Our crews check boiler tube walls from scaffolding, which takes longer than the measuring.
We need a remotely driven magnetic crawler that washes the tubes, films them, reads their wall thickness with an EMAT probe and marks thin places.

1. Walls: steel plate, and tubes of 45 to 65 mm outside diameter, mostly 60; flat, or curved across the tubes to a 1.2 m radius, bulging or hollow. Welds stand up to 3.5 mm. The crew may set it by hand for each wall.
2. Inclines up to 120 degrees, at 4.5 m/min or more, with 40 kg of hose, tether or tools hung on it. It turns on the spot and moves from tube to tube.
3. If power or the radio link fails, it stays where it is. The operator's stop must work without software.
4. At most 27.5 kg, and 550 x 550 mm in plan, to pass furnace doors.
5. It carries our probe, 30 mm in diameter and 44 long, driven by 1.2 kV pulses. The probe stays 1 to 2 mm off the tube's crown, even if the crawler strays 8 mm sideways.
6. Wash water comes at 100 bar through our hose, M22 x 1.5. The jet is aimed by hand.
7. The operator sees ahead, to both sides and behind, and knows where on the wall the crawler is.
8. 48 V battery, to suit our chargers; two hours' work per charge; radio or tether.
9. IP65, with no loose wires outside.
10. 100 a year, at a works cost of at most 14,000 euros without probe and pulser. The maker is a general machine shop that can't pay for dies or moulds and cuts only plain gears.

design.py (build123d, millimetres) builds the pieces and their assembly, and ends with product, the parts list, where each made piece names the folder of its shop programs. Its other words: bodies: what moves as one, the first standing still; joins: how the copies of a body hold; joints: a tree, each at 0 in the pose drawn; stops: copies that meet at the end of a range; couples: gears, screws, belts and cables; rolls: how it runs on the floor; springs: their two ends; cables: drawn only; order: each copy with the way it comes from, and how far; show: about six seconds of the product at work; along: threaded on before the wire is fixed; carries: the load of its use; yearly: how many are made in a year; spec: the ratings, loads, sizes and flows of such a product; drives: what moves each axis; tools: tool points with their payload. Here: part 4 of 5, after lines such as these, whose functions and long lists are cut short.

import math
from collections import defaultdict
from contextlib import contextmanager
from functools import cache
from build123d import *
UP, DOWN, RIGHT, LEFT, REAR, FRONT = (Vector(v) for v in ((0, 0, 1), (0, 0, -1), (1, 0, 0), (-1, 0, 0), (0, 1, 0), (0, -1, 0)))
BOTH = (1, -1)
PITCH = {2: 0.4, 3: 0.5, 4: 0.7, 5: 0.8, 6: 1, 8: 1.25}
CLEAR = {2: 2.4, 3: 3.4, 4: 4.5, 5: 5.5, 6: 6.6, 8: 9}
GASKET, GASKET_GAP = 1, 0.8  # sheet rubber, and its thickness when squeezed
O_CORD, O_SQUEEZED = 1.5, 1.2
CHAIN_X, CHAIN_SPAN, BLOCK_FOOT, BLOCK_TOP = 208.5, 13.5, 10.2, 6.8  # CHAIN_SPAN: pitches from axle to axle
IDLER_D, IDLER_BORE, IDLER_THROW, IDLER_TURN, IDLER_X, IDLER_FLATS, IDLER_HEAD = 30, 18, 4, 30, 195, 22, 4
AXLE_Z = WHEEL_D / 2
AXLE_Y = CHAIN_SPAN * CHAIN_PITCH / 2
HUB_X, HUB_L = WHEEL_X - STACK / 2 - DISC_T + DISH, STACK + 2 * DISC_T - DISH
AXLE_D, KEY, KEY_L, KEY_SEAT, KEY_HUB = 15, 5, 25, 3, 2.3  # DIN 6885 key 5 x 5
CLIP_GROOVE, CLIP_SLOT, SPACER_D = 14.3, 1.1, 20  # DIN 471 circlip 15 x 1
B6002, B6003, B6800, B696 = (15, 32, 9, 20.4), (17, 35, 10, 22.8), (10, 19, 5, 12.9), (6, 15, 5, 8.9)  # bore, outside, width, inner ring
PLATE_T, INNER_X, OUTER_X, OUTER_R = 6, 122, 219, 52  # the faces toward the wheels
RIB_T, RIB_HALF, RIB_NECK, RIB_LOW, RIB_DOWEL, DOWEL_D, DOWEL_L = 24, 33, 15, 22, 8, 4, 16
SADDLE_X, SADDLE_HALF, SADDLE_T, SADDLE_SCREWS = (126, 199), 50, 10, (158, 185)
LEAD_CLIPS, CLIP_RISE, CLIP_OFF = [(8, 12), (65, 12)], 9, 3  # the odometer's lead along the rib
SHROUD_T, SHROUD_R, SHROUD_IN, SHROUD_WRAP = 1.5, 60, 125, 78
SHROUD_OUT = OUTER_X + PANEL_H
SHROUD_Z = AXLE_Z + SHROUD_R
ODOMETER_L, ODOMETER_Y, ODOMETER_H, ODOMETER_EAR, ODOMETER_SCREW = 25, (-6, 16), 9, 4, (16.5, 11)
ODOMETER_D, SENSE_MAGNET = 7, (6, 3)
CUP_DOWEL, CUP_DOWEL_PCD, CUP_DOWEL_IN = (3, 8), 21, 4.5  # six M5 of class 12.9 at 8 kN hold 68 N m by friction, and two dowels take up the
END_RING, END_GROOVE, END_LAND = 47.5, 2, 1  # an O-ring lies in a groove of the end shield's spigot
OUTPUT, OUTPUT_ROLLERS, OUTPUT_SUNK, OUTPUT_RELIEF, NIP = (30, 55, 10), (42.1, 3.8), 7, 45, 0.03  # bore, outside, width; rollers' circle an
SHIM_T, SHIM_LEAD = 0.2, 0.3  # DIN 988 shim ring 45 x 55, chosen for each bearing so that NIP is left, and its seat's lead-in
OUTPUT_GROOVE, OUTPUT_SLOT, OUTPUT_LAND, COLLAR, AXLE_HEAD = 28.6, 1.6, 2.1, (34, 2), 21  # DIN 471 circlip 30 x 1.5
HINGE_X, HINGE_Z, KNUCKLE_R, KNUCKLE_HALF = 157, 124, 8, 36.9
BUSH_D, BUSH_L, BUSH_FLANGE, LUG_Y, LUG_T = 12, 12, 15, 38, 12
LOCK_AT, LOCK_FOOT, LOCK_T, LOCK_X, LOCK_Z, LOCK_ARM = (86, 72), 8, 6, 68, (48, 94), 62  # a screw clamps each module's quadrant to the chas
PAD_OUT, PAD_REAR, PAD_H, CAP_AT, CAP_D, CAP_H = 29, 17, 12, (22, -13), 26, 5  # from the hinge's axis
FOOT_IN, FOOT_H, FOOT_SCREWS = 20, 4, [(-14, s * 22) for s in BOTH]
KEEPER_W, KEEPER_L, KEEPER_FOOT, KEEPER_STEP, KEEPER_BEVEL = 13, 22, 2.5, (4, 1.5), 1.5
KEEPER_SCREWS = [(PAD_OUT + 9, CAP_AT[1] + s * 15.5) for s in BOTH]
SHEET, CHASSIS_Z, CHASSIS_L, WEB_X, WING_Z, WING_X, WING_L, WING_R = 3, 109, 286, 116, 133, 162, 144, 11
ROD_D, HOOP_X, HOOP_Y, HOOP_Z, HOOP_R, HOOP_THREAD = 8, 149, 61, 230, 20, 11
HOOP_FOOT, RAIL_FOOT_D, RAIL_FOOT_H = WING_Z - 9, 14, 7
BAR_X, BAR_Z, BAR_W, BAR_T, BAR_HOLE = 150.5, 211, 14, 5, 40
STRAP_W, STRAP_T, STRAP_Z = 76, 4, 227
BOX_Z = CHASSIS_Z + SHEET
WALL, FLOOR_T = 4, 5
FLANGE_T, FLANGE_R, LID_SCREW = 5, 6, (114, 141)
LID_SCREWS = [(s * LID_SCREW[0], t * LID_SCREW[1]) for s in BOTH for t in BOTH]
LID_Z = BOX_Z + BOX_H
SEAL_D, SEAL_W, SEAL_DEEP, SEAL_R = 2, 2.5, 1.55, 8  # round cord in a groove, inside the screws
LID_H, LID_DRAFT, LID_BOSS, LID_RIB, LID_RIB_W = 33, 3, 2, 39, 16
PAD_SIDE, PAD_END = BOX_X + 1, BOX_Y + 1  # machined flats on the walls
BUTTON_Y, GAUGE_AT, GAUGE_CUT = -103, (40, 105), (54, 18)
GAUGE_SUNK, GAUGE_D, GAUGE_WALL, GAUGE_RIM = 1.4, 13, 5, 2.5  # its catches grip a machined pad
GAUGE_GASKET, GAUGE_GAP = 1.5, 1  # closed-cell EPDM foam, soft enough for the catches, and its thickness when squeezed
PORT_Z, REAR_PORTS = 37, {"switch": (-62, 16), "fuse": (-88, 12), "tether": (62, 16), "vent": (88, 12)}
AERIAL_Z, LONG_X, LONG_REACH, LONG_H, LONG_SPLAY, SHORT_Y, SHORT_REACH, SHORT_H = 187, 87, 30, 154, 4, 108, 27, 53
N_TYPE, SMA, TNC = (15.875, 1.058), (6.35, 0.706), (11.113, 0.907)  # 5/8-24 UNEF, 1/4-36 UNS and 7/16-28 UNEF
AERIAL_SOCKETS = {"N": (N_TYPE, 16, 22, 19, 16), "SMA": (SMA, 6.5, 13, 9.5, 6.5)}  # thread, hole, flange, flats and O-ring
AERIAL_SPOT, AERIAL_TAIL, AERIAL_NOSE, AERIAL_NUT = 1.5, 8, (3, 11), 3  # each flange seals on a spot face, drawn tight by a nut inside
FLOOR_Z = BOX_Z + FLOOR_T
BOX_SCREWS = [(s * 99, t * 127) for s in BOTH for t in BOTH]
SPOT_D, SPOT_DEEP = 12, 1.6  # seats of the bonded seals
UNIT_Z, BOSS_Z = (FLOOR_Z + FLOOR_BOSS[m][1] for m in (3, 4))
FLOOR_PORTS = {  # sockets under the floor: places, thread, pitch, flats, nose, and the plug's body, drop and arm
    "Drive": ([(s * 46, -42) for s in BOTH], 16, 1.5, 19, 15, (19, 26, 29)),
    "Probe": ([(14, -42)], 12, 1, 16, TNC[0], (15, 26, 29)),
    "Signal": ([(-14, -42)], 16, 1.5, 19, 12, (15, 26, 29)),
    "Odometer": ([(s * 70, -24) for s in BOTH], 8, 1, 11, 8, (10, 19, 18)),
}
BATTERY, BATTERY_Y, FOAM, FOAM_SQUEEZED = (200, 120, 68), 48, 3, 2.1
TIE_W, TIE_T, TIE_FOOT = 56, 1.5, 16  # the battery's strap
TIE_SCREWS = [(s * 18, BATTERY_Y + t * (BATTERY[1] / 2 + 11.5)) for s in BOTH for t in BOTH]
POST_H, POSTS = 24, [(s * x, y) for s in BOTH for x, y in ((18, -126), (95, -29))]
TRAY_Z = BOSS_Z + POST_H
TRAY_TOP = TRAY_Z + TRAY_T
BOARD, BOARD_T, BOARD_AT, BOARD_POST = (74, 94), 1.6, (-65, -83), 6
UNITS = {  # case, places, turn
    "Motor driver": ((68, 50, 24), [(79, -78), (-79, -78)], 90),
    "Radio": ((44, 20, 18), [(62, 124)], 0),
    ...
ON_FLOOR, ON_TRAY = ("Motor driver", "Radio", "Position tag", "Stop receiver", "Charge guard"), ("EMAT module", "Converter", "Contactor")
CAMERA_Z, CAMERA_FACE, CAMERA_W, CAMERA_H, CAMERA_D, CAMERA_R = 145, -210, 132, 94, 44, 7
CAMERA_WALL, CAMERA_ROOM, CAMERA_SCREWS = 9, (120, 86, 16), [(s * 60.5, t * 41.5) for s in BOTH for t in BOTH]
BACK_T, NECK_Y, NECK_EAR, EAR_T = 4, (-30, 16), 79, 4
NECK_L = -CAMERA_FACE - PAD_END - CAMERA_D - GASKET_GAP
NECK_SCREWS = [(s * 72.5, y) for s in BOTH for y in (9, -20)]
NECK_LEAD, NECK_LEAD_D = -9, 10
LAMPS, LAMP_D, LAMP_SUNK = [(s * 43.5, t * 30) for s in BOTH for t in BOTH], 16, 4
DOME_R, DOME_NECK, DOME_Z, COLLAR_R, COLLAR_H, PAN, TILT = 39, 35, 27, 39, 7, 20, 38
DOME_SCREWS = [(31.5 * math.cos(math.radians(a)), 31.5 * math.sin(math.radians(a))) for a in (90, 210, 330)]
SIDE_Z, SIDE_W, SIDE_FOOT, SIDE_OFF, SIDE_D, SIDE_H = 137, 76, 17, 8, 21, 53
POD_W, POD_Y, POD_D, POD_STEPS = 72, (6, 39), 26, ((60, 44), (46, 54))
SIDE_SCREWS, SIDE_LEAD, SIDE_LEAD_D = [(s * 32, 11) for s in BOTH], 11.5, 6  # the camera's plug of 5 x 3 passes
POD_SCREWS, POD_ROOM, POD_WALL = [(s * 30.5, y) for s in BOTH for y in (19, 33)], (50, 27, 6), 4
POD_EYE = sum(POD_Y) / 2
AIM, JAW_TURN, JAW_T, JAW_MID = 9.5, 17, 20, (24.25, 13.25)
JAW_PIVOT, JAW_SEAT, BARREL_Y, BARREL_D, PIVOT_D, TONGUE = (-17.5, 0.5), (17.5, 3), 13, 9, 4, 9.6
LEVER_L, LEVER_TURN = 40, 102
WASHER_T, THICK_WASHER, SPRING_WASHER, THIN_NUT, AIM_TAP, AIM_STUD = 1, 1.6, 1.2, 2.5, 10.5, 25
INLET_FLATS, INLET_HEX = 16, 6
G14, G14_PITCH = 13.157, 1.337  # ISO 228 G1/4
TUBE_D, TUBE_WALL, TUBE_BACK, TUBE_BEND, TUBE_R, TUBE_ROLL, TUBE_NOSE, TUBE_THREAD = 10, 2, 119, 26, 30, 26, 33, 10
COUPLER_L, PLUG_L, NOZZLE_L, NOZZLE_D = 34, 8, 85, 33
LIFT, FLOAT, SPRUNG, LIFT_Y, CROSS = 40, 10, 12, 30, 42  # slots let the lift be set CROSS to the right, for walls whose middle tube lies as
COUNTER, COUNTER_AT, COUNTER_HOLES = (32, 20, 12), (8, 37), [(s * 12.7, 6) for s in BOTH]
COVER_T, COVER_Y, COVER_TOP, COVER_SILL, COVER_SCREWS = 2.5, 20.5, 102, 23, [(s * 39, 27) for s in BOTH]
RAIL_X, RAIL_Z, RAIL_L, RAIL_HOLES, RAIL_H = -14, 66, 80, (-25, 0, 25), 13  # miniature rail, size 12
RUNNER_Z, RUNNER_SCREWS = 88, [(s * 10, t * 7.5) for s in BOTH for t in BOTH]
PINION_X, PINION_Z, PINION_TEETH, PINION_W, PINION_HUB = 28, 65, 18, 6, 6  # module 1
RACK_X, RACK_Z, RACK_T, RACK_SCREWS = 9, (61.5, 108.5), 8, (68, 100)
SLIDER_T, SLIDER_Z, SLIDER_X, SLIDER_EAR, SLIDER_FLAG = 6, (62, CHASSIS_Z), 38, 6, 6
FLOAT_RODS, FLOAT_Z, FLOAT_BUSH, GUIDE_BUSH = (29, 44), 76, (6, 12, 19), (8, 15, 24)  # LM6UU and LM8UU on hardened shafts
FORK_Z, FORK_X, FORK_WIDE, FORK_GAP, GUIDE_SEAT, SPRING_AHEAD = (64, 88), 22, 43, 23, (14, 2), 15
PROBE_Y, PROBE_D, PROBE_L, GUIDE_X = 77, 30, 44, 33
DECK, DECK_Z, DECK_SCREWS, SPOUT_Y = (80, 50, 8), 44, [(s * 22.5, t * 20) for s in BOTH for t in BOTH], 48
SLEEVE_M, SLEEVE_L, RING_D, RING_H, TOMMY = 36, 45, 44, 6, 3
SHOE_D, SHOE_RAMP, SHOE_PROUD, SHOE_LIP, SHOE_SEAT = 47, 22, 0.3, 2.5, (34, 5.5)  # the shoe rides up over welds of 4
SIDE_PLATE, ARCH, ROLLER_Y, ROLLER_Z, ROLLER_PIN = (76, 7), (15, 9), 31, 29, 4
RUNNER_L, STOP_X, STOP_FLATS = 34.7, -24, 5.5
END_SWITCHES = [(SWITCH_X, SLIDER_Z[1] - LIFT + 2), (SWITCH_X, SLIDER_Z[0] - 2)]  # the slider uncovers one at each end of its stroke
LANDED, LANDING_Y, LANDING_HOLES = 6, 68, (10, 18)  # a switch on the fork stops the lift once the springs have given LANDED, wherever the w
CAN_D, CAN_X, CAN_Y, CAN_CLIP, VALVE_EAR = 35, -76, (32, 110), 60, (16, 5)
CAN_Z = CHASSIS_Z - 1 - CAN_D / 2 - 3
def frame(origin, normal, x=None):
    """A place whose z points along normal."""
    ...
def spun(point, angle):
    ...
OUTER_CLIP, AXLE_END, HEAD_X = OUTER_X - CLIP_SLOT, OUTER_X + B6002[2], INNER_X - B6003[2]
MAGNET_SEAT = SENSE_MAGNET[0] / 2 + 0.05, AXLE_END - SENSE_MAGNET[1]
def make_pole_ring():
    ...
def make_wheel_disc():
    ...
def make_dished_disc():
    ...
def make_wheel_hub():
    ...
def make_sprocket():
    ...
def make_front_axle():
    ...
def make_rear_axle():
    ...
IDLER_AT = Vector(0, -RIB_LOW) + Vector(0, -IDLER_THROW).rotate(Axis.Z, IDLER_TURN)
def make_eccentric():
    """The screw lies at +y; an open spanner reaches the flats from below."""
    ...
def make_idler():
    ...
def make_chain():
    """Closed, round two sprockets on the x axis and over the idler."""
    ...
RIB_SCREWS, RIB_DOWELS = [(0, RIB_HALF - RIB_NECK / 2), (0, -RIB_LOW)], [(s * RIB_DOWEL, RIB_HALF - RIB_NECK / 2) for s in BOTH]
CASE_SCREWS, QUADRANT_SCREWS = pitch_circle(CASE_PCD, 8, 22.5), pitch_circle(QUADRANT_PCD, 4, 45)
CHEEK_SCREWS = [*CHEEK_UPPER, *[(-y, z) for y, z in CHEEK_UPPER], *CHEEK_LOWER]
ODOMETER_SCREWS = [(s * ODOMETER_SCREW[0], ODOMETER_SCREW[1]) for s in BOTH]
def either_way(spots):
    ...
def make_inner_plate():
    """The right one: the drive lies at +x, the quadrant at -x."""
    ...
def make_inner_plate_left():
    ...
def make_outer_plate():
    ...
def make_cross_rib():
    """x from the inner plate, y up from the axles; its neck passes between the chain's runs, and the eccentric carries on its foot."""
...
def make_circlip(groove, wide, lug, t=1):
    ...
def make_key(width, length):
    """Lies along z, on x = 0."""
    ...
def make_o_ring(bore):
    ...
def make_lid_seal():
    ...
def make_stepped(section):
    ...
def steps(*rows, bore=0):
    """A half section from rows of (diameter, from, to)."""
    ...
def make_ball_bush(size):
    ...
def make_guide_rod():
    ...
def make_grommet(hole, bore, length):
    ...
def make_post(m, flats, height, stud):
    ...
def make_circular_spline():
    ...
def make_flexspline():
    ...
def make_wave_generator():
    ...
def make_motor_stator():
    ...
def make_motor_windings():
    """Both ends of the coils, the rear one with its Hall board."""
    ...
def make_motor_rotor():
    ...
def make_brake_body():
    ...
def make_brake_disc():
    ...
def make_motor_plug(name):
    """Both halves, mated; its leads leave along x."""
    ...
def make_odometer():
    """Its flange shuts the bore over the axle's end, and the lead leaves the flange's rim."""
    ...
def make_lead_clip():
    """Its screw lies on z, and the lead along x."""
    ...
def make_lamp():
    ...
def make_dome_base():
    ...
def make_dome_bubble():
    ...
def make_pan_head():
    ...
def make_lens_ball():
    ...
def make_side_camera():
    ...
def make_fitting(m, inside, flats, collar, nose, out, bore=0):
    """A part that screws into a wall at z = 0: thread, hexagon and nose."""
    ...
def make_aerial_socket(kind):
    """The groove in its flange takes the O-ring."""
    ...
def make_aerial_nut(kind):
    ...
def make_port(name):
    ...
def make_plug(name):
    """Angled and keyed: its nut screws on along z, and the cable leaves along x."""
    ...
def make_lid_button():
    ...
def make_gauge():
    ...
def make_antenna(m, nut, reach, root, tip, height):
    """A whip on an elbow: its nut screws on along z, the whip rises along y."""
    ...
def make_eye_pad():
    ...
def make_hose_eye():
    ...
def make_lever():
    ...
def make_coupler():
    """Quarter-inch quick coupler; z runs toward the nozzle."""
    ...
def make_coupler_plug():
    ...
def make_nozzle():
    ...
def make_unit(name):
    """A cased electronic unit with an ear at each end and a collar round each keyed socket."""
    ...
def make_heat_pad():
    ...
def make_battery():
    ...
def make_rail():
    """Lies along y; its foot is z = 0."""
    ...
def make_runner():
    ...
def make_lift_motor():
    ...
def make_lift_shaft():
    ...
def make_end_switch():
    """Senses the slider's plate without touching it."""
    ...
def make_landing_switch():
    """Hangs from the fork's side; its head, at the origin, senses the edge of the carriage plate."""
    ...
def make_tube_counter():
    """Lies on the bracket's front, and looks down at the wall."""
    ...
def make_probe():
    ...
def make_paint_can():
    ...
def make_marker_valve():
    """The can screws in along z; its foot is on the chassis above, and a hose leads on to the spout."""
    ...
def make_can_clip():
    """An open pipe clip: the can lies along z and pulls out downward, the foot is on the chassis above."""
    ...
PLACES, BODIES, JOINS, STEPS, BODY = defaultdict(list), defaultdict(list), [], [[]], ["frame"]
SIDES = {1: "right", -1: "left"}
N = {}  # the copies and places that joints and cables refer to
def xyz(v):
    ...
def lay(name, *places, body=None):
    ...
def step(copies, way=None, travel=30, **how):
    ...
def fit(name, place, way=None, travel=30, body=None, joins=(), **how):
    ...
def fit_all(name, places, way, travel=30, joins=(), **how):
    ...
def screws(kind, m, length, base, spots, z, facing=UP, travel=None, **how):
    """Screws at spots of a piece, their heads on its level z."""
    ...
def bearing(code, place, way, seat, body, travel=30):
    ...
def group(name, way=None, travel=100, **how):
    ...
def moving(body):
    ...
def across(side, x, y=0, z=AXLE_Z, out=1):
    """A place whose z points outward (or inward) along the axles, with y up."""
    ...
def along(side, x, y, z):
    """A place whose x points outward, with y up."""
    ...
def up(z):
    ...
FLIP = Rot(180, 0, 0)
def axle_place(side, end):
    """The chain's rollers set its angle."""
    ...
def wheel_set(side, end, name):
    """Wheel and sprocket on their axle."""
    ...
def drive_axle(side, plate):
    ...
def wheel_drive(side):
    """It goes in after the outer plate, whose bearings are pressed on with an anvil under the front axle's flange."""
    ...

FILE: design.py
def module(side):
    word, out = SIDES[side], RIGHT * side
    inner, outer, rib = across(side, INNER_X, out=-1), across(side, OUTER_X), along(side, INNER_X, 0, AXLE_Z)
    top = Pos(side * HINGE_X, 0, SHROUD_Z) * Rot(0, 0, 90 - 90 * side)
    names = {-1: f"{word} front wheel", 1: f"{word} rear wheel"}
    N[word] = {}
    plate = fit("Inner plate" if side > 0 else "Inner plate left", inner)
    _, ring = bearing("6003", across(side, HEAD_X, AXLE_Y), out, plate, names[1])
    N[names[1]] = {"axle": fit("Rear axle", axle_place(side, 1), -out, 130, body=names[1], joins=[(ring, "press")])}
    drive_axle(side, plate)
    quadrant = fit(f"Quadrant {word}", Pos(), -out)
    screws("Countersunk screw", 5, 16, across(side, INNER_X, AXLE_Y), QUADRANT_SCREWS, 0)
    with group(f"{word} rib", out):
        rib_copy = fit("Cross rib", rib)
        for x, way in ((INNER_X - PLATE_T, -out), (OUTER_X + PLATE_T - DOWEL_L, out)):
            fit_all("Dowel 4x16", [across(side, x, y, AXLE_Z + z) for y, z in RIB_DOWELS], way, joins=[(rib_copy, "press")])
        for x, z in LEAD_CLIPS:
            clip = frame((side * (INNER_X + x), RIB_T / 2, AXLE_Z + z), REAR, LEFT)
            fit("Lead clip", clip, REAR)
            screws("Button screw", 3, 6, clip, [(0, 0)], 1)
    screws("Cap screw", 6, 16, inner, RIB_SCREWS, PLATE_T)
    for end, name in names.items():
        wheel_set(side, end, name)
    idler = across(side, IDLER_X) * Pos(IDLER_AT) * Rot(0, 0, IDLER_TURN)
    fit("Eccentric", idler, out)
    fit("Idler", idler, out, body=f"{word} idler")
    chain = fit("Chain", across(side, CHAIN_X), in_place="wound")  # laid round the sprockets open, and closed with its connecting link
    with group(f"{word} outer plate", out):
        plate = fit("Outer plate", outer)
        for end, name in names.items():
            JOINS.append([bearing("6002", across(side, OUTER_X, end * AXLE_Y), -out, plate, name)[1], N[name]["axle"], "press"])
    screws("Cap screw", 6, 16, outer, RIB_SCREWS[:1], PLATE_T)
    screws("Hex screw", 6, 40, outer, RIB_SCREWS[1:], PLATE_T)
    wheel_drive(side)
    fit("Odometer magnet", axle_place(side, 1) * up(MAGNET_SEAT[1]), out, body=names[1], joins=[(N[names[1]]["axle"], "glue")])
    fit("Odometer", across(side, AXLE_END, AXLE_Y), out, joins=[(plate, "glue")])
    fit("Saddle", top * up(-SHROUD_T - SADDLE_T), UP)
    screws("Countersunk screw", 5, 20, top, [(x - HINGE_X, 0) for x in SADDLE_SCREWS], -SHROUD_T)
    cheek = Pos(side * (SHROUD_OUT + SHROUD_T / 2), 0, 0) * across(1, 0)
    with group(f"{word} shroud", out, 120):
        shroud = fit("Shroud", top * up(-SHROUD_R))
        fit("Cheek", cheek * up(-SHROUD_T / 2), out, joins=[(shroud, "weld")])
    screws("Button screw", 4, 8, cheek, CHEEK_SCREWS, side * SHROUD_T / 2, UP * side)
    head = across(side, SHROUD_OUT + SHROUD_T, AXLE_Y)
    fit("Odometer cover", head, out)
    screws("Cap screw", 3, 10, head, ODOMETER_SCREWS, ODOMETER_EAR)
    with group(f"{word} hinge block", UP):
        hinge = fit("Hinge block", top)
        for s in BOTH:
            fit("Hinge bush", top * frame((0, s * (KNUCKLE_HALF - BUSH_L), AXIS_H), REAR * s), REAR * s * side, joins=[(hinge, "press")])
    screws("Button screw", 5, 12, top, FOOT_SCREWS, FOOT_H)
    fit("Keeper", top, UP)
    screws("Black cap screw", 3, 10, top, KEEPER_SCREWS, KEEPER_FOOT)
    fit("Hinge cap", top * Pos(*CAP_AT, PAD_H), UP)
    screws("Button screw", 5, 25, top, [CAP_AT], PAD_H + CAP_H)
    with moving("frame"):  # the pin lines the lugs up before they are screwed to the chassis
        lugs = fit_all("Hinge lug", [along(side, HINGE_X, s * (LUG_Y + LUG_T / 2), HINGE_Z) for s in BOTH], UP)
        pin = frame((side * HINGE_X, 0, HINGE_Z), REAR)
        fit("Hinge pin", pin, FRONT, 110)
        fit("Circlip 10", pin * up(PIN_HALF) * Rot(0, 0, 90 * side), REAR)
    N[word].update(chain=chain, shroud=shroud, lugs=lugs, quadrant=quadrant, idler=idler.position)


LIFT_PLACE = Pos(0, LIFT_Y, 0)


def on_bracket(x, z):
    return LIFT_PLACE * frame((x, 0, z), REAR, LEFT)


def probe_lift():
    face, motor = LIFT_PLACE * frame((0, 0, 0), FRONT), LIFT_PLACE * frame((PINION_X, -SHEET, PINION_Z), REAR)
    fit("Lift bracket", LIFT_PLACE)
    N["lift motor"] = lay("Lift motor", motor) + lay("Lift shaft", motor, body="pinion")
    step(N["lift motor"], FRONT)
    screws("Cap screw", 3, 6, face, MOTOR_HOLES, 0, DOWN)
    fit("Tube counter", face * Pos(*COUNTER_AT, SHEET), FRONT)
    screws("Cap screw", 3, 16, face, COUNTER_SCREWS, SHEET + COUNTER[2])
    step(lay("Rail", on_bracket(RAIL_X, RAIL_Z)) + lay("Runner", on_bracket(RAIL_X, RUNNER_Z), body="slider"), REAR)
    for spot, shift in zip(RAIL_SCREWS, (1, 1, -LIFT)):
        screws("Cap screw", 3, 6, face, [spot], -3.5, DOWN, 20, aside={"Runner-1": [0, 0, shift]})
    fit("Stop post", on_bracket(*LIFT_STOP), REAR)
    fit_all("End switch", [on_bracket(*p) for p in END_SWITCHES], REAR)
    screws("Cap screw", 2, 6, face, BRACKET_TAPS[2], -4, DOWN)
    with moving("pinion"):
        fit("Pinion", motor * up(SHEET + 1), REAR)
        screws("Set screw", 3, 4, motor * up(SHEET + 1 + PINION_GRUB) * Rot(0, 90, 0), [(0, 0)], 6.5)
    with moving("slider"):
        with group("slider", REAR):
            slider = fit("Slider", LIFT_PLACE)
            fit("Rack", LIFT_PLACE * Pos(RACK_PITCH_X, SLIDER_Y[0] - RACK_T, 0), FRONT)
            screws("Cap screw", 3, 10, face, SLIDER_SCREWS[1], 3 - SLIDER_Y[1], DOWN)
        screws("Cap screw", 3, 6, face, SLIDER_SCREWS[0], 3 - SLIDER_Y[1], DOWN)
        with moving("fork"), group("fork", REAR):
            fork = fit("Fork", LIFT_PLACE)
            for s, x, y in ((1, -FLOAT_BUSH[2] / 2, FLOAT_RODS[0]), *[(s, FORK_X - FLOAT_BUSH[2], FLOAT_RODS[1]) for s in BOTH]):
                fit("Float bush", LIFT_PLACE * across(s, x, y, FLOAT_Z), RIGHT * s, 35, joins=[(fork, "glue")])
            fit_all("Guide bush", [LIFT_PLACE * Pos(s * GUIDE_X, PROBE_Y, FORK_Z[0]) for s in BOTH], UP, joins=[(fork, "glue")])
            landing = LIFT_PLACE * frame(LANDING_AT, LEFT, FRONT)
            fit("Landing switch", landing, LEFT)
            screws("Cap screw", 2, 8, landing, [(0, y) for y in LANDING_HOLES], 4)
            for s in BOTH:
                fit("Float spring", LIFT_PLACE * across(s, FORK_X - FLOAT_SEAT, FLOAT_RODS[0], FLOAT_Z), RIGHT * s)
        fit_all("Float rod", [LIFT_PLACE * across(1, -SLIDER_X, y, FLOAT_Z) for y in FLOAT_RODS], RIGHT, 85, joins=[(slider, "glue")])
    fit("Lift cover", LIFT_PLACE, DOWN, 85)
    screws("Cap screw", 3, 6, face, COVER_SCREWS, SHEET + COVER_T)
    middle = LIFT_PLACE * Pos(0, PROBE_Y, 0)
    deck, guides = middle * up(DECK_Z), either_way([(GUIDE_X, 0)])
    with moving("carriage"):
        with group("carriage", DOWN):
            fit("Carriage plate", deck)
            cheeks = fit_all("Carriage cheek", [middle * across(1, s * DECK_SCREWS[0][0], 0, ROLLER_Z) for s in BOTH], DOWN)
            screws("Cap screw", 3, 12, deck, DECK_SCREWS, DECK[2] - 3.2)
            for s, word in ((-1, "front"), (1, "rear")):
                roller = middle * across(1, 0, s * ROLLER_Y, ROLLER_Z)
                fit("Roller", roller, DOWN, body=f"{word} roller")
                fit("Roller pin", roller * up(-25), RIGHT, 55, joins=[(cheek, "press") for cheek in cheeks])
            with group("probe", DOWN, 65):
                sleeve = fit("Probe sleeve", middle * up(SLEEVE_Z))
                fit("Probe", middle * up(PROBE_Z), DOWN, 55, joins=[(sleeve, "glue")])
                fit("Wear shoe", middle * up(SLEEVE_Z), DOWN, joins=[(sleeve, "glue")])
            fit("Lock ring", middle * up(DECK_TOP), UP)
            fit("Marker spout", middle * Pos(0, SPOUT_Y, DECK_TOP), UP)
            fit_all("Guide rod", [middle * Pos(*p, DECK_TOP) for p in guides], UP)
            screws("Cap screw", 4, 16, deck, guides, 0, DOWN)
            fit_all("Guide spring", [middle * Pos(x, -SPRING_AHEAD, DECK_TOP - GUIDE_SEAT[1]) for x, _ in guides], UP)
        fit_all("Wide washer M4", [middle * Pos(*p, FORK_Z[1]) for p in guides], UP)
        screws("Button screw", 4, 8, middle, guides, FORK_Z[1] + WASHER_T)


def undercarriage():
    chassis = fit("Chassis", up(CHASSIS_Z))
    fit_all("Clinch nut M5", [frame((x, y, CHASSIS_Z), DOWN) for x, y in BOX_SCREWS], DOWN, joins=[(chassis, "press")])
    fit_all("Clinch nut M6", [frame((s * LOCK_AT[0], TAB_Y - SHEET, LOCK_AT[1]), FRONT) for s in BOTH], FRONT, joins=[(chassis, "press")])
    fit_all("Stud", [frame((x, y, BOX_Z), DOWN) for x, y in STUDS], UP, joins=[(chassis, "press")])
    can = frame((CAN_X, 0, CAN_Z), REAR, LEFT)
    with group("marker", DOWN):
        can_copy = fit("Paint can", can * up(CAN_Y[0]))
        fit("Can clip", can * up(CAN_CLIP), REAR, 70, joins=[(can_copy, "clamp")])
        fit("Marker valve", can * up(CAN_Y[1]), REAR)
    fit_all("Nut M4", [frame((x, y, CHASSIS_Z - 3), DOWN) for x, y in (CLIP_SCREW, *VALVE_SCREWS)], DOWN, 8)
    with group("probe lift", DOWN):
        probe_lift()
    fit_all("Wide washer M4", [frame((x, y, CHASSIS_Z - SHEET), DOWN) for x, y in LIFT_SCREWS], DOWN, 8)
    fit_all("Nut M4", [frame((x, y, CHASSIS_Z - SHEET - WASHER_T), DOWN) for x, y in LIFT_SCREWS], DOWN, 8)


def plug_place(name, k):
    """The plugs of probe and lift look to the rear quarters, the others to the sides."""
    x, y = FLOOR_PORTS[name][0][k]
    return frame((x, y, BOX_Z), DOWN, Vector(math.copysign(1, x), name in ("Probe", "Signal"), 0).normalized())


def modules():
    for side, word in SIDES.items():
        with moving(f"{word} module"), group(f"{word} module", DOWN, 150):
            module(side)
        screws("Button screw", 5, 10, Pos(), [(side * x, y) for x, y, d in WING_HOLES if d == CLEAR[5]], WING_Z + SHEET)
        lock = frame((side * LOCK_AT[0], TAB_Y + LOCK_T, LOCK_AT[1]), REAR)
        fit("Washer M6", lock, REAR)
        screws("Cap screw", 6, 16, lock, [(0, 0)], THICK_WASHER)
    for name, (spots, *_) in FLOOR_PORTS.items():
        for k in range(len(spots)):
            fit(f"{name} plug", plug_place(name, k), **({"path": [[0, 0, -10], [0, 18, 0], [0, 0, -90]]} if name == "Drive" else {"way": DOWN, "travel": 90}))


def unit(name, z):
    _, places, angle = UNITS[name]
    fit_all(name, [Pos(x, y, z) * Rot(0, 0, angle) for x, y in places], UP, 60)


PAN_PLACE = CAMERA_PLACE * Rot(0, 0, PAN)
NECK = frame((0, -PAD_END, CAMERA_Z), FRONT)
SQUEEZE = (GASKET_GAP - GASKET) / 2


def cameras():
    with group("front camera", FRONT):
        case = fit("Camera block", CAMERA_PLACE)
        fit_all("Lamp", [CAMERA_PLACE * Pos(*p) for p in LAMPS], REAR, 45, joins=[(case, "glue")])
        with group("dome", FRONT, 50):
            step(lay("Dome base", CAMERA_PLACE) + lay("Dome bubble", CAMERA_PLACE) + lay("Pan head", PAN_PLACE, body="pan head") + lay("Lens ball", PAN_PLACE * up(DOME_Z) * Rot(0, TILT, 0), body="lens"))
            fit("O-ring 68", CAMERA_PLACE * up(-3), REAR, 40)
        screws("Cap screw", 3, 8, CAMERA_PLACE, DOME_SCREWS, -CAMERA_WALL, DOWN, 30)
        fit("Camera gasket", NECK * up(NECK_L + SQUEEZE), REAR)
        fit("Camera back", NECK, REAR)
        screws("Cap screw", 4, 12, NECK, CAMERA_SCREWS, NECK_L - BACK_T, DOWN)
        fit("O-ring 13", NECK * Pos(0, NECK_LEAD, O_SQUEEZED / 2), REAR)
    screws("Button screw", 4, 10, NECK, NECK_SCREWS, EAR_T)
    fit("Grommet 10", NECK * Pos(0, NECK_LEAD, -WALL - 2) * FLIP, REAR, joins=[("Box-1", "press")])
    for k, place in enumerate(SIDE_PLACES, 1):
        out, pod = normal_of(place), place * up(SIDE_D + GASKET_GAP)
        with group(f"side bracket {k}", out):
            fit("Side bracket", place)
            fit("O-ring 8", place * Pos(0, SIDE_LEAD - 1, O_SQUEEZED / 2), -out)
        screws("Cap screw", 4, 16, place, SIDE_SCREWS, 11)
        fit("Grommet 6", place * Pos(0, SIDE_LEAD, -WALL - 1.6) * FLIP, -out, joins=[("Box-1", "press")])
        fit("Side gasket", place * up(SIDE_D + SQUEEZE), out)
        with group(f"side camera {k}", out):
            housing = fit("Side housing", pod)
            fit("Side camera", pod * Pos(0, POD_EYE), -out, joins=[(housing, "glue")])
        screws("Cap screw", 3, 30, pod, POD_SCREWS, POD_D - 3.3)


PORTS = {"switch": "Main switch", "fuse": "Fuse holder", "tether": "Tether socket", "vent": "Vent"}
BOARD_Z = TRAY_TOP + BOARD_POST


def box_and_lid():
    with group("box", UP):
        fit("Box", up(BOX_Z))
        for name, (spots, *_) in FLOOR_PORTS.items():
            fit_all(f"{name} socket", [frame((x, y, BOX_Z), DOWN) for x, y in spots], DOWN)
    fit_all("Sealing washer", [Pos(x, y, FLOOR_Z - SPOT_DEEP) for x, y in BOX_SCREWS], UP, 60)
    screws("Button screw", 5, 12, Pos(), BOX_SCREWS, FLOOR_Z - SPOT_DEEP + WASHER_T)
    cameras()
    fit_all("Heat pad", [Pos(x, y, FLOOR_Z) for x, y in UNITS["Motor driver"][1]], UP, 60, joins=[("Box-1", "glue")])
    for name in ON_FLOOR:
        unit(name, UNIT_Z)
    screws("Button screw", 3, 6, Pos(), FLOOR_TAPS[3], UNIT_Z + 2)
    for port, (x, _) in REAR_PORTS.items():
        fit(PORTS[port], frame((x, PAD_END, BOX_Z + PORT_Z), REAR), REAR)
    fit("Battery pad", Pos(0, BATTERY_Y, FLOOR_Z), UP, 60, joins=[("Box-1", "glue")])
    fit("Battery", Pos(0, BATTERY_Y, FLOOR_Z + FOAM_SQUEEZED), UP, 60)
    fit("Battery strap", Pos(0, BATTERY_Y, BOSS_Z), UP, 80)
    screws("Button screw", 4, 6, Pos(), TIE_SCREWS, BOSS_Z + TIE_T)
    fit_all("Tray post", [Pos(x, y, BOSS_Z) for x, y in POSTS], UP, 60)
    with group("tray", UP):
        fit("Tray", up(TRAY_Z))
        for name in ON_TRAY:
            unit(name, TRAY_TOP)
        screws("Button screw", 3, 6, Pos(), unit_screws(ON_TRAY), TRAY_TOP + 2)
        fit_all("Board post", [Pos(x, y, TRAY_TOP) for x, y in BOARD_SCREWS], UP)
        fit("Controller board", Pos(*BOARD_AT, BOARD_Z), UP)
        screws("Button screw", 3, 6, Pos(), BOARD_SCREWS, BOARD_Z + BOARD_T)
    screws("Button screw", 4, 8, Pos(), POSTS, TRAY_TOP)
    fit("Lid seal", up(LID_Z - SEAL_DEEP / 2), UP)
    with group("lid", UP):
        lid = fit("Lid", up(LID_Z))
        fit("Lamp button", Pos(0, BUTTON_Y, LID_Z + LID_H), UP)
        fit("Gauge gasket", up(LID_Z + LID_H - GAUGE_SUNK - (GAUGE_GAP + GAUGE_GASKET) / 2), UP)
        fit("Battery gauge", Pos(*GAUGE_AT, LID_Z + LID_H), UP, joins=[(lid, "snap")])
        for kind, port in AERIAL_PORTS:
            wall, out = up(LID_Z) * port, normal_of(port)
            fit(f"O-ring {AERIAL_SOCKETS[kind][4]}", wall * up(O_SQUEEZED / 2 - AERIAL_SPOT), out)
            fit(f"{kind} socket", wall, out)
            fit(f"{kind} socket nut", wall * up(-WALL - AERIAL_NUT), -out, 8)
    screws("Cap screw", 5, 16, Pos(), LID_SCREWS, LID_Z + FLANGE_T + LID_BOSS)
    for s, port in zip(BOTH, LONG_PORTS):
        fit("Long antenna", up(LID_Z) * port * Rot(0, 0, s * LONG_SPLAY), normal_of(port))
    for port in SHORT_PORTS:
        fit("Short antenna", up(LID_Z) * port, normal_of(port))


AIM_AT = Vector(BAR_X, -BAR_HOLE, BAR_Z)
AIMED = Pos(AIM_AT) * Rot(AIM, 0, 0) * frame((0, 0, 0), FRONT)
JAWS = AIMED * Pos(*JAW_MID) * Rot(0, 0, -JAW_TURN)
MOUTH = AIMED * Pos(*JAW_MID) * Pos(*spun(JAW_SEAT, -JAW_TURN), JAW_T / 2 + 1 + INLET_HEX)
TUBE = MOUTH * up(-TUBE_THREAD) * Rot(0, 0, 180 + TUBE_ROLL)
COUPLER = TUBE * Pos(TUBE_TIP) * Rot(0, TUBE_BEND, 0) * up(-TUBE_THREAD)
NOZZLE = COUPLER * up(COUPLER_L + PLUG_L)


def rail():
    feet = [(s * HOOP_X, t * HOOP_Y) for s in BOTH for t in BOTH]
    with group("rail", UP):
        front = fit("Hoop", Pos(0, -HOOP_Y, HOOP_FOOT))
        bars = fit_all("Rail bar", [across(s, BAR_X - BAR_T, 0, BAR_Z) for s in BOTH], REAR, joins=[(front, "weld")])
        strap = fit("Eye strap", up(STRAP_Z), REAR, joins=[(front, "weld")])
        rear = fit("Hoop", Pos(0, HOOP_Y, HOOP_FOOT), REAR, joins=[(other, "weld") for other in (*bars, strap)])
        for x, y in feet:
            fit("Rail foot", Pos(x, y, WING_Z + SHEET), DOWN, joins=[(front if y < 0 else rear, "weld")])
        fit("Eye pad", up(STRAP_Z + STRAP_T), UP)
        screws("Pan screw", 5, 8, Pos(), EYE_SCREWS, STRAP_Z + STRAP_T + 3)
    fit_all("Washer M8", [frame((x, y, WING_Z), DOWN) for x, y in feet], DOWN)
    fit_all("Nut M8", [frame((x, y, WING_Z - THICK_WASHER), DOWN) for x, y in feet], DOWN)


def lance():
    pivot = across(1, *AIM_AT)
    fit("Hose eye", across(1, BAR_X, BAR_HOLE, BAR_Z), RIGHT)
    fit("Nut M5", across(1, BAR_X - BAR_T, BAR_HOLE, BAR_Z, out=-1), LEFT)
    with moving("lance"):
        ahead, stud = normal_of(JAWS), Plane(JAWS).y_dir
        with group("clamp", RIGHT):
            jaw = fit("Fixed jaw", JAWS)
            screws("Set screw", 5, AIM_STUD, pivot, [(0, 0)], WASHER_T + AIM_TAP - 1.3 - AIM_STUD, DOWN)  # locked in the jaw with retaining compound
            fit("Friction washer", pivot, LEFT, body="frame")
            fit("Barrel nut", JAWS * Pos(0, -BARREL_Y), ahead)
            with group("lance", stud):
                fit("Inlet", MOUTH * FLIP)
                with group("tube", ahead):
                    tube = fit("Lance tube", TUBE)
                    fit("Nipple", COUPLER, normal_of(COUPLER), joins=[(tube, "braze")])
                step(lay("Coupler", COUPLER) + lay("Coupler plug", COUPLER), normal_of(COUPLER))
                fit("Nozzle", NOZZLE, normal_of(NOZZLE))
            fit("Moving jaw", JAWS, stud)
            fit("Jaw pin", JAWS * Pos(*JAW_PIVOT, -JAW_T / 2), ahead, joins=[(jaw, "press")])
            fit("Barrel washer", JAWS * Pos(0, BARREL_Y), ahead)
            fit("Lever", JAWS * frame((0, BARREL_Y + BARREL_FLAT, 0), REAR) * Rot(0, 0, LEVER_TURN), stud, 45)
        fit("Spring washer", pivot * up(-BAR_T - SPRING_WASHER), LEFT)
        fit("Thin nut M5", pivot * up(-BAR_T - SPRING_WASHER) * FLIP, LEFT)
        fit("Nut M5", pivot * up(-BAR_T - SPRING_WASHER - THIN_NUT) * FLIP, LEFT)  # jammed on the thin nut, so that aiming can't undo the pivot


undercarriage()
box_and_lid()
rail()
modules()
lance()

if __name__ == "__main__":
    assembly = Compound(children=[
        *[place * make_chassis() for place in PLACES["Chassis"]],  # Chassis
        *[place * make_stepped(steps((CLINCH_HOLE, -0.9, 0), (8.7, 0, 2), bore=5)) for place in PLACES["Clinch nut M5"]],  # Clinch nut M5
        *[place * make_stepped(steps((LOCK_HOLE, -0.9, 0), (11, 0, 4), bore=6)) for place in PLACES["Clinch nut M6"]],  # Clinch nut M6
        *[place * make_stepped(steps((4, 0, 12))) for place in PLACES["Stud"]],  # Stud
        *[place * make_hinge_lug() for place in PLACES["Hinge lug"]],  # Hinge lug
        *[place * make_screw("Button screw", 5, 10) for place in PLACES["Button screw M5x10"]],  # Button screw M5x10
        *[place * make_paint_can() for place in PLACES["Paint can"]],  # Paint can
        *[place * make_can_clip() for place in PLACES["Can clip"]],  # Can clip
        *[place * make_marker_valve() for place in PLACES["Marker valve"]],  # Marker valve
        *[place * make_nut(4, 7, 3.2) for place in PLACES["Nut M4"]],  # Nut M4
        *[place * make_lift_bracket() for place in PLACES["Lift bracket"]],  # Lift bracket
        *[place * make_lift_motor() for place in PLACES["Lift motor"]],  # Lift motor
        *[place * make_lift_shaft() for place in PLACES["Lift shaft"]],  # Lift shaft
        *[place * make_tube_counter() for place in PLACES["Tube counter"]],  # Tube counter
        *[place * make_screw("Cap screw", 3, 16) for place in PLACES["Cap screw M3x16"]],  # Cap screw M3x16
        *[place * make_screw("Cap screw", 3, 6) for place in PLACES["Cap screw M3x6"]],  # Cap screw M3x6
        *[place * make_rail() for place in PLACES["Rail"]],  # Rail
        *[place * make_runner() for place in PLACES["Runner"]],  # Runner

        *[place * make_post(3, STOP_FLATS, 10, 6) for place in PLACES["Stop post"]],  # Stop post
        *[place * make_end_switch() for place in PLACES["End switch"]],  # End switch
        *[place * make_landing_switch() for place in PLACES["Landing switch"]],  # Landing switch
        *[place * make_screw("Cap screw", 2, 6) for place in PLACES["Cap screw M2x6"]],  # Cap screw M2x6
        *[place * make_screw("Cap screw", 2, 8) for place in PLACES["Cap screw M2x8"]],  # Cap screw M2x8
        *[place * make_pinion() for place in PLACES["Pinion"]],  # Pinion
        *[place * make_screw("Set screw", 3, 4) for place in PLACES["Set screw M3x4"]],  # Set screw M3x4
        *[place * make_slider() for place in PLACES["Slider"]],  # Slider
        *[place * make_rack() for place in PLACES["Rack"]],  # Rack
        *[place * make_screw("Cap screw", 3, 10) for place in PLACES["Cap screw M3x10"]],  # Cap screw M3x10
        *[place * make_fork() for place in PLACES["Fork"]],  # Fork
        *[place * make_ball_bush(FLOAT_BUSH) for place in PLACES["Float bush"]],  # Float bush
        *[place * make_ball_bush(GUIDE_BUSH) for place in PLACES["Guide bush"]],  # Guide bush
        *[place * make_pin(FLOAT_BUSH[0], 2 * SLIDER_X) for place in PLACES["Float rod"]],  # Float rod
        *[place * make_lift_cover() for place in PLACES["Lift cover"]],  # Lift cover
        *[place * make_float_spring() for place in PLACES["Float spring"]],  # Float spring
        *[place * make_carriage_plate() for place in PLACES["Carriage plate"]],  # Carriage plate
        *[place * make_carriage_cheek() for place in PLACES["Carriage cheek"]],  # Carriage cheek
        *[place * make_screw("Cap screw", 3, 12) for place in PLACES["Cap screw M3x12"]],  # Cap screw M3x12
        *[place * make_roller() for place in PLACES["Roller"]],  # Roller
        *[place * make_pin(ROLLER_PIN, 50) for place in PLACES["Roller pin"]],  # Roller pin
        *[place * make_probe_sleeve() for place in PLACES["Probe sleeve"]],  # Probe sleeve
        *[place * make_probe() for place in PLACES["Probe"]],  # Probe
        *[place * make_lock_ring() for place in PLACES["Lock ring"]],  # Lock ring
        *[place * make_wear_shoe() for place in PLACES["Wear shoe"]],  # Wear shoe
        *[place * make_guide_rod() for place in PLACES["Guide rod"]],  # Guide rod
        *[place * make_fitting(6, 14, 8, 4, 6, 12) for place in PLACES["Marker spout"]],  # Marker spout
        *[place * make_ring(4.3, 12, WASHER_T) for place in PLACES["Wide washer M4"]],  # Wide washer M4
        *[place * make_guide_spring() for place in PLACES["Guide spring"]],  # Guide spring
        *[place * make_inner_plate() for place in PLACES["Inner plate"]],  # Inner plate
        *[place * make_inner_plate_left() for place in PLACES["Inner plate left"]],  # Inner plate left
        *[place * make_outer_ring(B6003) for place in PLACES["Bearing 6003 outer ring"]],  # Bearing 6003 outer ring
        *[place * make_inner_ring(B6003) for place in PLACES["Bearing 6003 inner ring"]],  # Bearing 6003 inner ring
        *[place * make_quadrant_right() for place in PLACES["Quadrant right"]],  # Quadrant right
        *[place * make_quadrant_left() for place in PLACES["Quadrant left"]],  # Quadrant left
        *[place * make_screw("Countersunk screw", 5, 16) for place in PLACES["Countersunk screw M5x16"]],  # Countersunk screw M5x16
        *[place * make_ring(6.4, 12, THICK_WASHER) for place in PLACES["Washer M6"]],  # Washer M6
        *[place * make_outer_ring(B6002) for place in PLACES["Bearing 6002 outer ring"]],  # Bearing 6002 outer ring
        *[place * make_inner_ring(B6002) for place in PLACES["Bearing 6002 inner ring"]],  # Bearing 6002 inner ring
        *[place * make_cross_rib() for place in PLACES["Cross rib"]],  # Cross rib
        *[place * make_pin(DOWEL_D, DOWEL_L) for place in PLACES["Dowel 4x16"]],  # Dowel 4x16
        *[place * make_lead_clip() for place in PLACES["Lead clip"]],  # Lead clip
        *[place * make_screw("Cap screw", 6, 16) for place in PLACES["Cap screw M6x16"]],  # Cap screw M6x16
        *[place * make_front_axle() for place in PLACES["Front axle"]],  # Front axle
        *[place * make_key(KEY, KEY_L) for place in PLACES["Key"]],  # Key
        *[place * make_wheel_hub() for place in PLACES["Wheel hub"]],  # Wheel hub
        *[place * make_wheel_disc() for place in PLACES["Wheel disc"]],  # Wheel disc
        *[place * make_dished_disc() for place in PLACES["Dished disc"]],  # Dished disc
        *[place * make_screw("Countersunk screw", 4, 12) for place in PLACES["Countersunk screw M4x12"]],  # Countersunk screw M4x12
        *[place * make_pole_ring() for place in PLACES["Pole ring"]],  # Pole ring
        *[place * make_magnet_ring() for place in PLACES["Magnet ring"]],  # Magnet ring
        *[place * make_sprocket() for place in PLACES["Sprocket"]],  # Sprocket
        *[place * make_ring(AXLE_D + 0.1, SPACER_D, HUB_X - INNER_X) for place in PLACES["Spacer"]],  # Spacer
        *[place * make_rear_axle() for place in PLACES["Rear axle"]],  # Rear axle
        *[place * make_chain() for place in PLACES["Chain"]],  # Chain
        *[place * make_eccentric() for place in PLACES["Eccentric"]],  # Eccentric
        *[place * make_idler() for place in PLACES["Idler"]],  # Idler
        *[place * make_screw("Hex screw", 6, 40) for place in PLACES["Hex screw M6x40"]],  # Hex screw M6x40
        *[place * make_pin(*SENSE_MAGNET) for place in PLACES["Odometer magnet"]],  # Odometer magnet
        *[place * make_outer_plate() for place in PLACES["Outer plate"]],  # Outer plate
        *[place * make_circlip(CLIP_GROOVE, 2.2, 3.6) for place in PLACES["Circlip 15"]],  # Circlip 15
        *[place * make_shaft_seal() for place in PLACES["Shaft seal"]],  # Shaft seal
        *[place * make_stepped(steps((OUTPUT[1] - 0.2, -SHIM_T, 0), bore=OUTPUT_RELIEF)) for place in PLACES["Shim 45"]],  # Shim 45
        *[place * make_o_ring(55) for place in PLACES["O-ring 55"]],  # O-ring 55
        *[place * make_output_outer_ring() for place in PLACES["Bearing RB3010 outer ring"]],  # Bearing RB3010 outer ring
        *[place * make_output_inner_ring() for place in PLACES["Bearing RB3010 inner ring"]],  # Bearing RB3010 inner ring
        *[place * make_circlip(OUTPUT_GROOVE, 3.5, 5, 1.5) for place in PLACES["Circlip 30"]],  # Circlip 30
        *[place * make_pin(*CUP_DOWEL) for place in PLACES["Cup dowel"]],  # Cup dowel
        *[place * make_screw("Cap screw", 5, 14) for place in PLACES["Class 12.9 cap screw M5x14"]],  # Class 12.9 cap screw M5x14
        *[place * make_gear_case() for place in PLACES["Gear case"]],  # Gear case
        *[place * make_flexspline() for place in PLACES["Flexspline"]],  # Flexspline
        *[place * make_cup_ring() for place in PLACES["Cup ring"]],  # Cup ring
        *[place * make_circular_spline() for place in PLACES["Circular spline"]],  # Circular spline
        *[place * make_o_ring(60) for place in PLACES["O-ring 60"]],  # O-ring 60
        *[place * make_motor_case() for place in PLACES["Motor case"]],  # Motor case
        *[place * make_outer_ring(B6800) for place in PLACES["Bearing 6800 outer ring"]],  # Bearing 6800 outer ring
        *[place * make_inner_ring(B6800) for place in PLACES["Bearing 6800 inner ring"]],  # Bearing 6800 inner ring
        *[place * make_outer_ring(B696) for place in PLACES["Bearing 696 outer ring"]],  # Bearing 696 outer ring
        *[place * make_inner_ring(B696) for place in PLACES["Bearing 696 inner ring"]],  # Bearing 696 inner ring
        *[place * make_motor_stator() for place in PLACES["Motor stator"]],  # Motor stator
        *[place * make_motor_rotor() for place in PLACES["Motor rotor"]],  # Motor rotor
        *[place * make_motor_windings() for place in PLACES["Motor windings"]],  # Motor windings
        *[place * make_motor_shaft() for place in PLACES["Motor shaft"]],  # Motor shaft
        *[place * make_wave_generator() for place in PLACES["Wave generator"]],  # Wave generator
        *[place * make_screw("Set screw", 4, 6) for place in PLACES["Set screw M4x6"]],  # Set screw M4x6
        *[place * make_fitting(12, 5, 14, 3, 13, 20, 6.2) for place in PLACES["Motor gland"]],  # Motor gland
        *[place * make_end_shield() for place in PLACES["End shield"]],  # End shield
        *[place * make_brake_body() for place in PLACES["Brake body"]],  # Brake body
        *[place * make_brake_disc() for place in PLACES["Brake disc"]],  # Brake disc
        *[place * make_lead_guard() for place in PLACES["Lead guard"]],  # Lead guard
        *[place * make_motor_plug("Phase plug") for place in PLACES["Phase plug"]],  # Phase plug
        *[place * make_motor_plug("Hall plug") for place in PLACES["Hall plug"]],  # Hall plug
        *[place * make_motor_plug("Brake plug") for place in PLACES["Brake plug"]],  # Brake plug
        *[place * make_ring(3.6, 7.5, WASHER_T) for place in PLACES["Sealing washer M3"]],  # Sealing washer M3
        *[place * make_o_ring(END_RING) for place in PLACES["O-ring 47.5"]],  # O-ring 47.5
        *[place * make_screw("Button screw", 3, 10) for place in PLACES["Button screw M3x10"]],  # Button screw M3x10
        *[place * make_screw("Cap screw", 3, 20) for place in PLACES["Cap screw M3x20"]],  # Cap screw M3x20
        *[place * make_saddle() for place in PLACES["Saddle"]],  # Saddle
        *[place * make_screw("Countersunk screw", 5, 20) for place in PLACES["Countersunk screw M5x20"]],  # Countersunk screw M5x20
        *[place * make_shroud() for place in PLACES["Shroud"]],  # Shroud
        *[place * make_cheek() for place in PLACES["Cheek"]],  # Cheek
        *[place * make_screw("Button screw", 4, 8) for place in PLACES["Button screw M4x8"]],  # Button screw M4x8
        *[place * make_odometer_cover() for place in PLACES["Odometer cover"]],  # Odometer cover
        *[place * make_odometer() for place in PLACES["Odometer"]],  # Odometer
        *[place * make_hinge_block() for place in PLACES["Hinge block"]],  # Hinge block
        *[place * make_hinge_bush() for place in PLACES["Hinge bush"]],  # Hinge bush
        *[place * make_screw("Button screw", 5, 12) for place in PLACES["Button screw M5x12"]],  # Button screw M5x12
        *[place * make_keeper() for place in PLACES["Keeper"]],  # Keeper
        *[place * make_screw("Cap screw", 3, 10) for place in PLACES["Black cap screw M3x10"]],  # Black cap screw M3x10
        *[place * make_hinge_cap() for place in PLACES["Hinge cap"]],  # Hinge cap
        *[place * make_screw("Button screw", 5, 25) for place in PLACES["Button screw M5x25"]],  # Button screw M5x25
        *[place * make_hinge_pin() for place in PLACES["Hinge pin"]],  # Hinge pin
        *[place * make_circlip(9.6, 1.8, 3.3) for place in PLACES["Circlip 10"]],  # Circlip 10
        *[place * make_box() for place in PLACES["Box"]],  # Box
        *[place * make_port("Drive") for place in PLACES["Drive socket"]],  # Drive socket
        *[place * make_plug("Drive") for place in PLACES["Drive plug"]],  # Drive plug
        *[place * make_port("Probe") for place in PLACES["Probe socket"]],  # Probe socket
        *[place * make_plug("Probe") for place in PLACES["Probe plug"]],  # Probe plug
        *[place * make_port("Signal") for place in PLACES["Signal socket"]],  # Signal socket
        *[place * make_plug("Signal") for place in PLACES["Signal plug"]],  # Signal plug
        *[place * make_port("Odometer") for place in PLACES["Odometer socket"]],  # Odometer socket
        *[place * make_plug("Odometer") for place in PLACES["Odometer plug"]],  # Odometer plug
        *[place * make_ring(5.7, 10, WASHER_T) for place in PLACES["Sealing washer"]],  # Sealing washer
        *[place * make_camera_block() for place in PLACES["Camera block"]],  # Camera block
        *[place * make_lamp() for place in PLACES["Lamp"]],  # Lamp
        *[place * make_dome_base() for place in PLACES["Dome base"]],  # Dome base
        *[place * make_dome_bubble() for place in PLACES["Dome bubble"]],  # Dome bubble
        *[place * make_pan_head() for place in PLACES["Pan head"]],  # Pan head
        *[place * make_lens_ball() for place in PLACES["Lens ball"]],  # Lens ball
        *[place * make_o_ring(68) for place in PLACES["O-ring 68"]],  # O-ring 68
        *[place * make_screw("Cap screw", 3, 8) for place in PLACES["Cap screw M3x8"]],  # Cap screw M3x8
        *[place * make_camera_gasket() for place in PLACES["Camera gasket"]],  # Camera gasket
        *[place * make_camera_back() for place in PLACES["Camera back"]],  # Camera back
        *[place * make_screw("Cap screw", 4, 12) for place in PLACES["Cap screw M4x12"]],  # Cap screw M4x12
        *[place * make_o_ring(13) for place in PLACES["O-ring 13"]],  # O-ring 13
        *[place * make_screw("Button screw", 4, 10) for place in PLACES["Button screw M4x10"]],  # Button screw M4x10
        *[place * make_grommet(NECK_LEAD_D, 8.4, 10) for place in PLACES["Grommet 10"]],  # Grommet 10
        *[place * make_side_bracket() for place in PLACES["Side bracket"]],  # Side bracket
        *[place * make_o_ring(8) for place in PLACES["O-ring 8"]],  # O-ring 8
        *[place * make_screw("Cap screw", 4, 16) for place in PLACES["Cap screw M4x16"]],  # Cap screw M4x16
        *[place * make_grommet(SIDE_LEAD_D, 4, 5) for place in PLACES["Grommet 6"]],  # Grommet 6
        *[place * make_side_gasket() for place in PLACES["Side gasket"]],  # Side gasket
        *[place * make_side_housing() for place in PLACES["Side housing"]],  # Side housing
        *[place * make_side_camera() for place in PLACES["Side camera"]],  # Side camera
        *[place * make_screw("Cap screw", 3, 30) for place in PLACES["Cap screw M3x30"]],  # Cap screw M3x30
        *[place * make_heat_pad() for place in PLACES["Heat pad"]],  # Heat pad
        *[place * make_unit("Motor driver") for place in PLACES["Motor driver"]],  # Motor driver
        *[place * make_unit("Radio") for place in PLACES["Radio"]],  # Radio
        *[place * make_unit("Position tag") for place in PLACES["Position tag"]],  # Position tag
        *[place * make_unit("Stop receiver") for place in PLACES["Stop receiver"]],  # Stop receiver
        *[place * make_unit("Charge guard") for place in PLACES["Charge guard"]],  # Charge guard
        *[place * make_screw("Button screw", 3, 6) for place in PLACES["Button screw M3x6"]],  # Button screw M3x6
        *[place * make_fitting(16, 12, 19, 2, 13, 4) for place in PLACES["Main switch"]],  # Main switch
        *[place * make_fitting(12, 12, 15, 3, 13, 11) for place in PLACES["Fuse holder"]],  # Fuse holder
        *[place * make_fitting(16, 12, 19, 3, 18, 14) for place in PLACES["Tether socket"]],  # Tether socket
        *[place * make_fitting(12, 8, 16, 3, 15, 7) for place in PLACES["Vent"]],  # Vent
        *[place * make_battery_pad() for place in PLACES["Battery pad"]],  # Battery pad
        *[place * make_battery() for place in PLACES["Battery"]],  # Battery
        *[place * make_battery_strap() for place in PLACES["Battery strap"]],  # Battery strap
        *[place * make_screw("Button screw", 4, 6) for place in PLACES["Button screw M4x6"]],  # Button screw M4x6
        *[place * make_post(4, 7, POST_H, 6) for place in PLACES["Tray post"]],  # Tray post
        *[place * make_tray() for place in PLACES["Tray"]],  # Tray
        *[place * make_unit("EMAT module") for place in PLACES["EMAT module"]],  # EMAT module
        *[place * make_unit("Converter") for place in PLACES["Converter"]],  # Converter
        *[place * make_unit("Contactor") for place in PLACES["Contactor"]],  # Contactor
        *[place * make_post(3, 5.5, BOARD_POST, 6) for place in PLACES["Board post"]],  # Board post
        *[place * make_controller_board() for place in PLACES["Controller board"]],  # Controller board
        *[place * make_lid_seal() for place in PLACES["Lid seal"]],  # Lid seal
        *[place * make_lid() for place in PLACES["Lid"]],  # Lid
        *[place * make_lid_button() for place in PLACES["Lamp button"]],  # Lamp button
        *[place * make_gauge_gasket() for place in PLACES["Gauge gasket"]],  # Gauge gasket
        *[place * make_gauge() for place in PLACES["Battery gauge"]],  # Battery gauge
        *[place * make_o_ring(16) for place in PLACES["O-ring 16"]],  # O-ring 16
        *[place * make_aerial_socket("N") for place in PLACES["N socket"]],  # N socket
        *[place * make_aerial_nut("N") for place in PLACES["N socket nut"]],  # N socket nut
        *[place * make_o_ring(6.5) for place in PLACES["O-ring 6.5"]],  # O-ring 6.5
        *[place * make_aerial_socket("SMA") for place in PLACES["SMA socket"]],  # SMA socket
        *[place * make_aerial_nut("SMA") for place in PLACES["SMA socket nut"]],  # SMA socket nut
        *[place * make_screw("Cap screw", 5, 16) for place in PLACES["Cap screw M5x16"]],  # Cap screw M5x16
        *[place * make_antenna(N_TYPE[0], 20, LONG_REACH, 12, 6, LONG_H) for place in PLACES["Long antenna"]],  # Long antenna
        *[place * make_antenna(SMA[0], 9, SHORT_REACH, 8.5, 6.5, SHORT_H) for place in PLACES["Short antenna"]],  # Short antenna
        *[place * make_hoop() for place in PLACES["Hoop"]],  # Hoop
        *[place * make_rail_bar() for place in PLACES["Rail bar"]],  # Rail bar
        *[place * make_eye_strap() for place in PLACES["Eye strap"]],  # Eye strap
        *[place * make_rail_foot() for place in PLACES["Rail foot"]],  # Rail foot
        *[place * make_eye_pad() for place in PLACES["Eye pad"]],  # Eye pad
        *[place * make_screw("Pan screw", 5, 8) for place in PLACES["Pan screw M5x8"]],  # Pan screw M5x8
        *[place * make_ring(8.4, 16, THICK_WASHER) for place in PLACES["Washer M8"]],  # Washer M8
        *[place * make_nut(5, 8, 4.7) for place in PLACES["Nut M5"]],  # Nut M5
        *[place * make_hose_eye() for place in PLACES["Hose eye"]],  # Hose eye
        *[place * make_friction_washer() for place in PLACES["Friction washer"]],  # Friction washer
        *[place * make_fixed_jaw() for place in PLACES["Fixed jaw"]],  # Fixed jaw
        *[place * make_barrel_nut() for place in PLACES["Barrel nut"]],  # Barrel nut
        *[place * make_inlet() for place in PLACES["Inlet"]],  # Inlet
        *[place * make_lance_tube() for place in PLACES["Lance tube"]],  # Lance tube
        *[place * make_nipple() for place in PLACES["Nipple"]],  # Nipple
        *[place * make_coupler() for place in PLACES["Coupler"]],  # Coupler
        *[place * make_coupler_plug() for place in PLACES["Coupler plug"]],  # Coupler plug
        *[place * make_nozzle() for place in PLACES["Nozzle"]],  # Nozzle
        *[place * make_moving_jaw() for place in PLACES["Moving jaw"]],  # Moving jaw
        *[place * make_pin(PIVOT_D, JAW_T) for place in PLACES["Jaw pin"]],  # Jaw pin
        *[place * make_barrel_washer() for place in PLACES["Barrel washer"]],  # Barrel washer
        *[place * make_lever() for place in PLACES["Lever"]],  # Lever
        *[place * make_ring(5.3, 11, SPRING_WASHER) for place in PLACES["Spring washer"]],  # Spring washer
        *[place * make_screw("Set screw", 5, 25) for place in PLACES["Set screw M5x25"]],  # Set screw M5x25
        *[place * make_nut(5, 8, THIN_NUT) for place in PLACES["Thin nut M5"]],  # Thin nut M5
        *[place * make_nut(8, 13, 6.8) for place in PLACES["Nut M8"]],  # Nut M8
    ])


def thread(male, d, pitch, start, end):
    return {"male": male, "d": d, "pitch": pitch, "from": xyz(start), "to": xyz(end)}


def axial(male, d, pitch, z0, z1):
    return thread(male, d, pitch, (0, 0, z0), (0, 0, z1))


def tapped(m, spots, z0, z1):
    return [thread(False, m, PITCH[m], (x, y, z0), (x, y, z1)) for x, y in spots]


def bought(name, material, finish, grams, *threads, **more):
    return {"bought": name, "material": material, "finish": finish, "grams": grams, **({"threads": list(threads)} if threads else {}), **more}


ALLOY, STAINLESS, BLACK, SILVER = "aluminium 6061-T6", "stainless steel 304", "black plastic", "#c4c6cc paint"
MADE = {  # material, finish: pieces
    (ALLOY, "anodised aluminium"): ["Wheel disc", "Dished disc", "Wheel hub", "Inner plate", "Inner plate left", "Outer plate", "Cross rib", "Saddle", "Odometer cover", "Gear case", "Motor case", "End shield", "Hinge lug", "Keeper",
                                    "Quadrant right", "Quadrant left", "Camera block", "Camera back", "Side bracket", "Side housing", "Slider", "Carriage plate", "Carriage cheek", "Probe sleeve", "Lock ring"],
    (ALLOY, "dark grey anodised aluminium"): ["Fork"],
    (ALLOY, "dark grey paint"): ["Hinge block"],
    (ALLOY, "black paint"): ["Fixed jaw", "Moving jaw"],
    ("aluminium 5052-H32", "aluminium"): ["Tray", "Battery strap"],
    ("aluminium 5052-H32", "anodised aluminium"): ["Shroud", "Cheek"],
    ("aluminium A356", SILVER): ["Box", "Lid"],
    (STAINLESS, "stainless steel"): ["Front axle", "Rear axle", "Hinge pin", "Hinge cap", "Chassis", "Hoop", "Rail foot", "Rail bar", "Eye strap", "Barrel nut", "Barrel washer", "Lance tube", "Lift bracket",
                                     "Float spring", "Guide spring", "Cup ring", "Wear shoe", "Nipple"],
    ("mild steel S235", "zinc steel"): ["Pole ring"],
    ("stainless steel 303", "stainless steel"): ["Pinion", "Motor shaft", "Eccentric"],
    ("steel C45", "black zinc steel"): ["Sprocket"],
    ("phosphor bronze", "bronze"): ["Hinge bush"],
    ("brass C360", "brass"): ["Inlet", "Rack"],
    ("acetal (POM)", "white plastic"): ["Roller", "Idler"],
    ("PA12", BLACK): ["Lift cover", "Lead guard"],
    ("rubber EPDM", "black rubber"): ["Camera gasket", "Side gasket"],
    ("foam", "black foam"): ["Battery pad", "Gauge gasket"],
    ("FR4", "green"): ["Controller board"],
}
PIECES = {name: {"folder": name.lower().replace(" ", "_"), "material": material, "finish": finish} for (material, finish), names in MADE.items() for name in names}
for name, threads in {"Inlet": [axial(False, TUBE_D, 1, 0, TUBE_THREAD)], "Probe sleeve": [axial(True, SLEEVE_M, 1.5, SHOE_SEAT[1], SLEEVE_L)], "Lock ring": [axial(False, SLEEVE_M, 1.5, 0, RING_H)],
                      "Carriage plate": [axial(False, SLEEVE_M, 1.5, 0, DECK[2])], "Lance tube": [axial(True, TUBE_D, 1, 0, TUBE_THREAD)], "Nipple": [axial(True, G14, G14_PITCH, 0, TUBE_THREAD)]}.items():
    PIECES[name]["threads"] = threads

REDUCER, MOTOR = "strain wave reducer, cup component set 17, 100 to 1, 24 N m, its cup for six M5 and two dowels", "frameless brushless motor, stator 50 x 14, rotor bore 26, 48 V, 0.42 N m, with Hall sensors and side leads"
BRAKE = "thin spring-applied brake 0.6 N m, 48 V 5 W, 48 x 14, for a shaft of 8 with a flat"
DOME = "pan, tilt and zoom dome camera 1080p with two geared stepper motors, 12 V 6 W"
LIFT_MOTOR, GUIDE = "DC motor with worm gearbox, 24 V, 30 rpm, 0.5 N m, sealed, IP67", "profile rail and carriage miniature 12, standard, 80 long, 2.84 kN, stainless, with end and side seals"
QUICK = "quick coupler 1/4 inch with plug, G1/4 ports, 250 bar"
HARDWARE = {"Nut M4": "ISO4032 M4", "Nut M5": "ISO4032 M5", "Nut M8": "ISO4032 M8", "Thin nut M5": "ISO4035 M5", "Washer M6": "ISO7089 M6", "Washer M8": "ISO7089 M8",
            "Clinch nut M5": "CLINCH M5", "Clinch nut M6": "CLINCH M6", "Stud": "STUD M4x12", "Roller pin": "ISO2338 4x50", "Jaw pin": "ISO2338 4x20"}
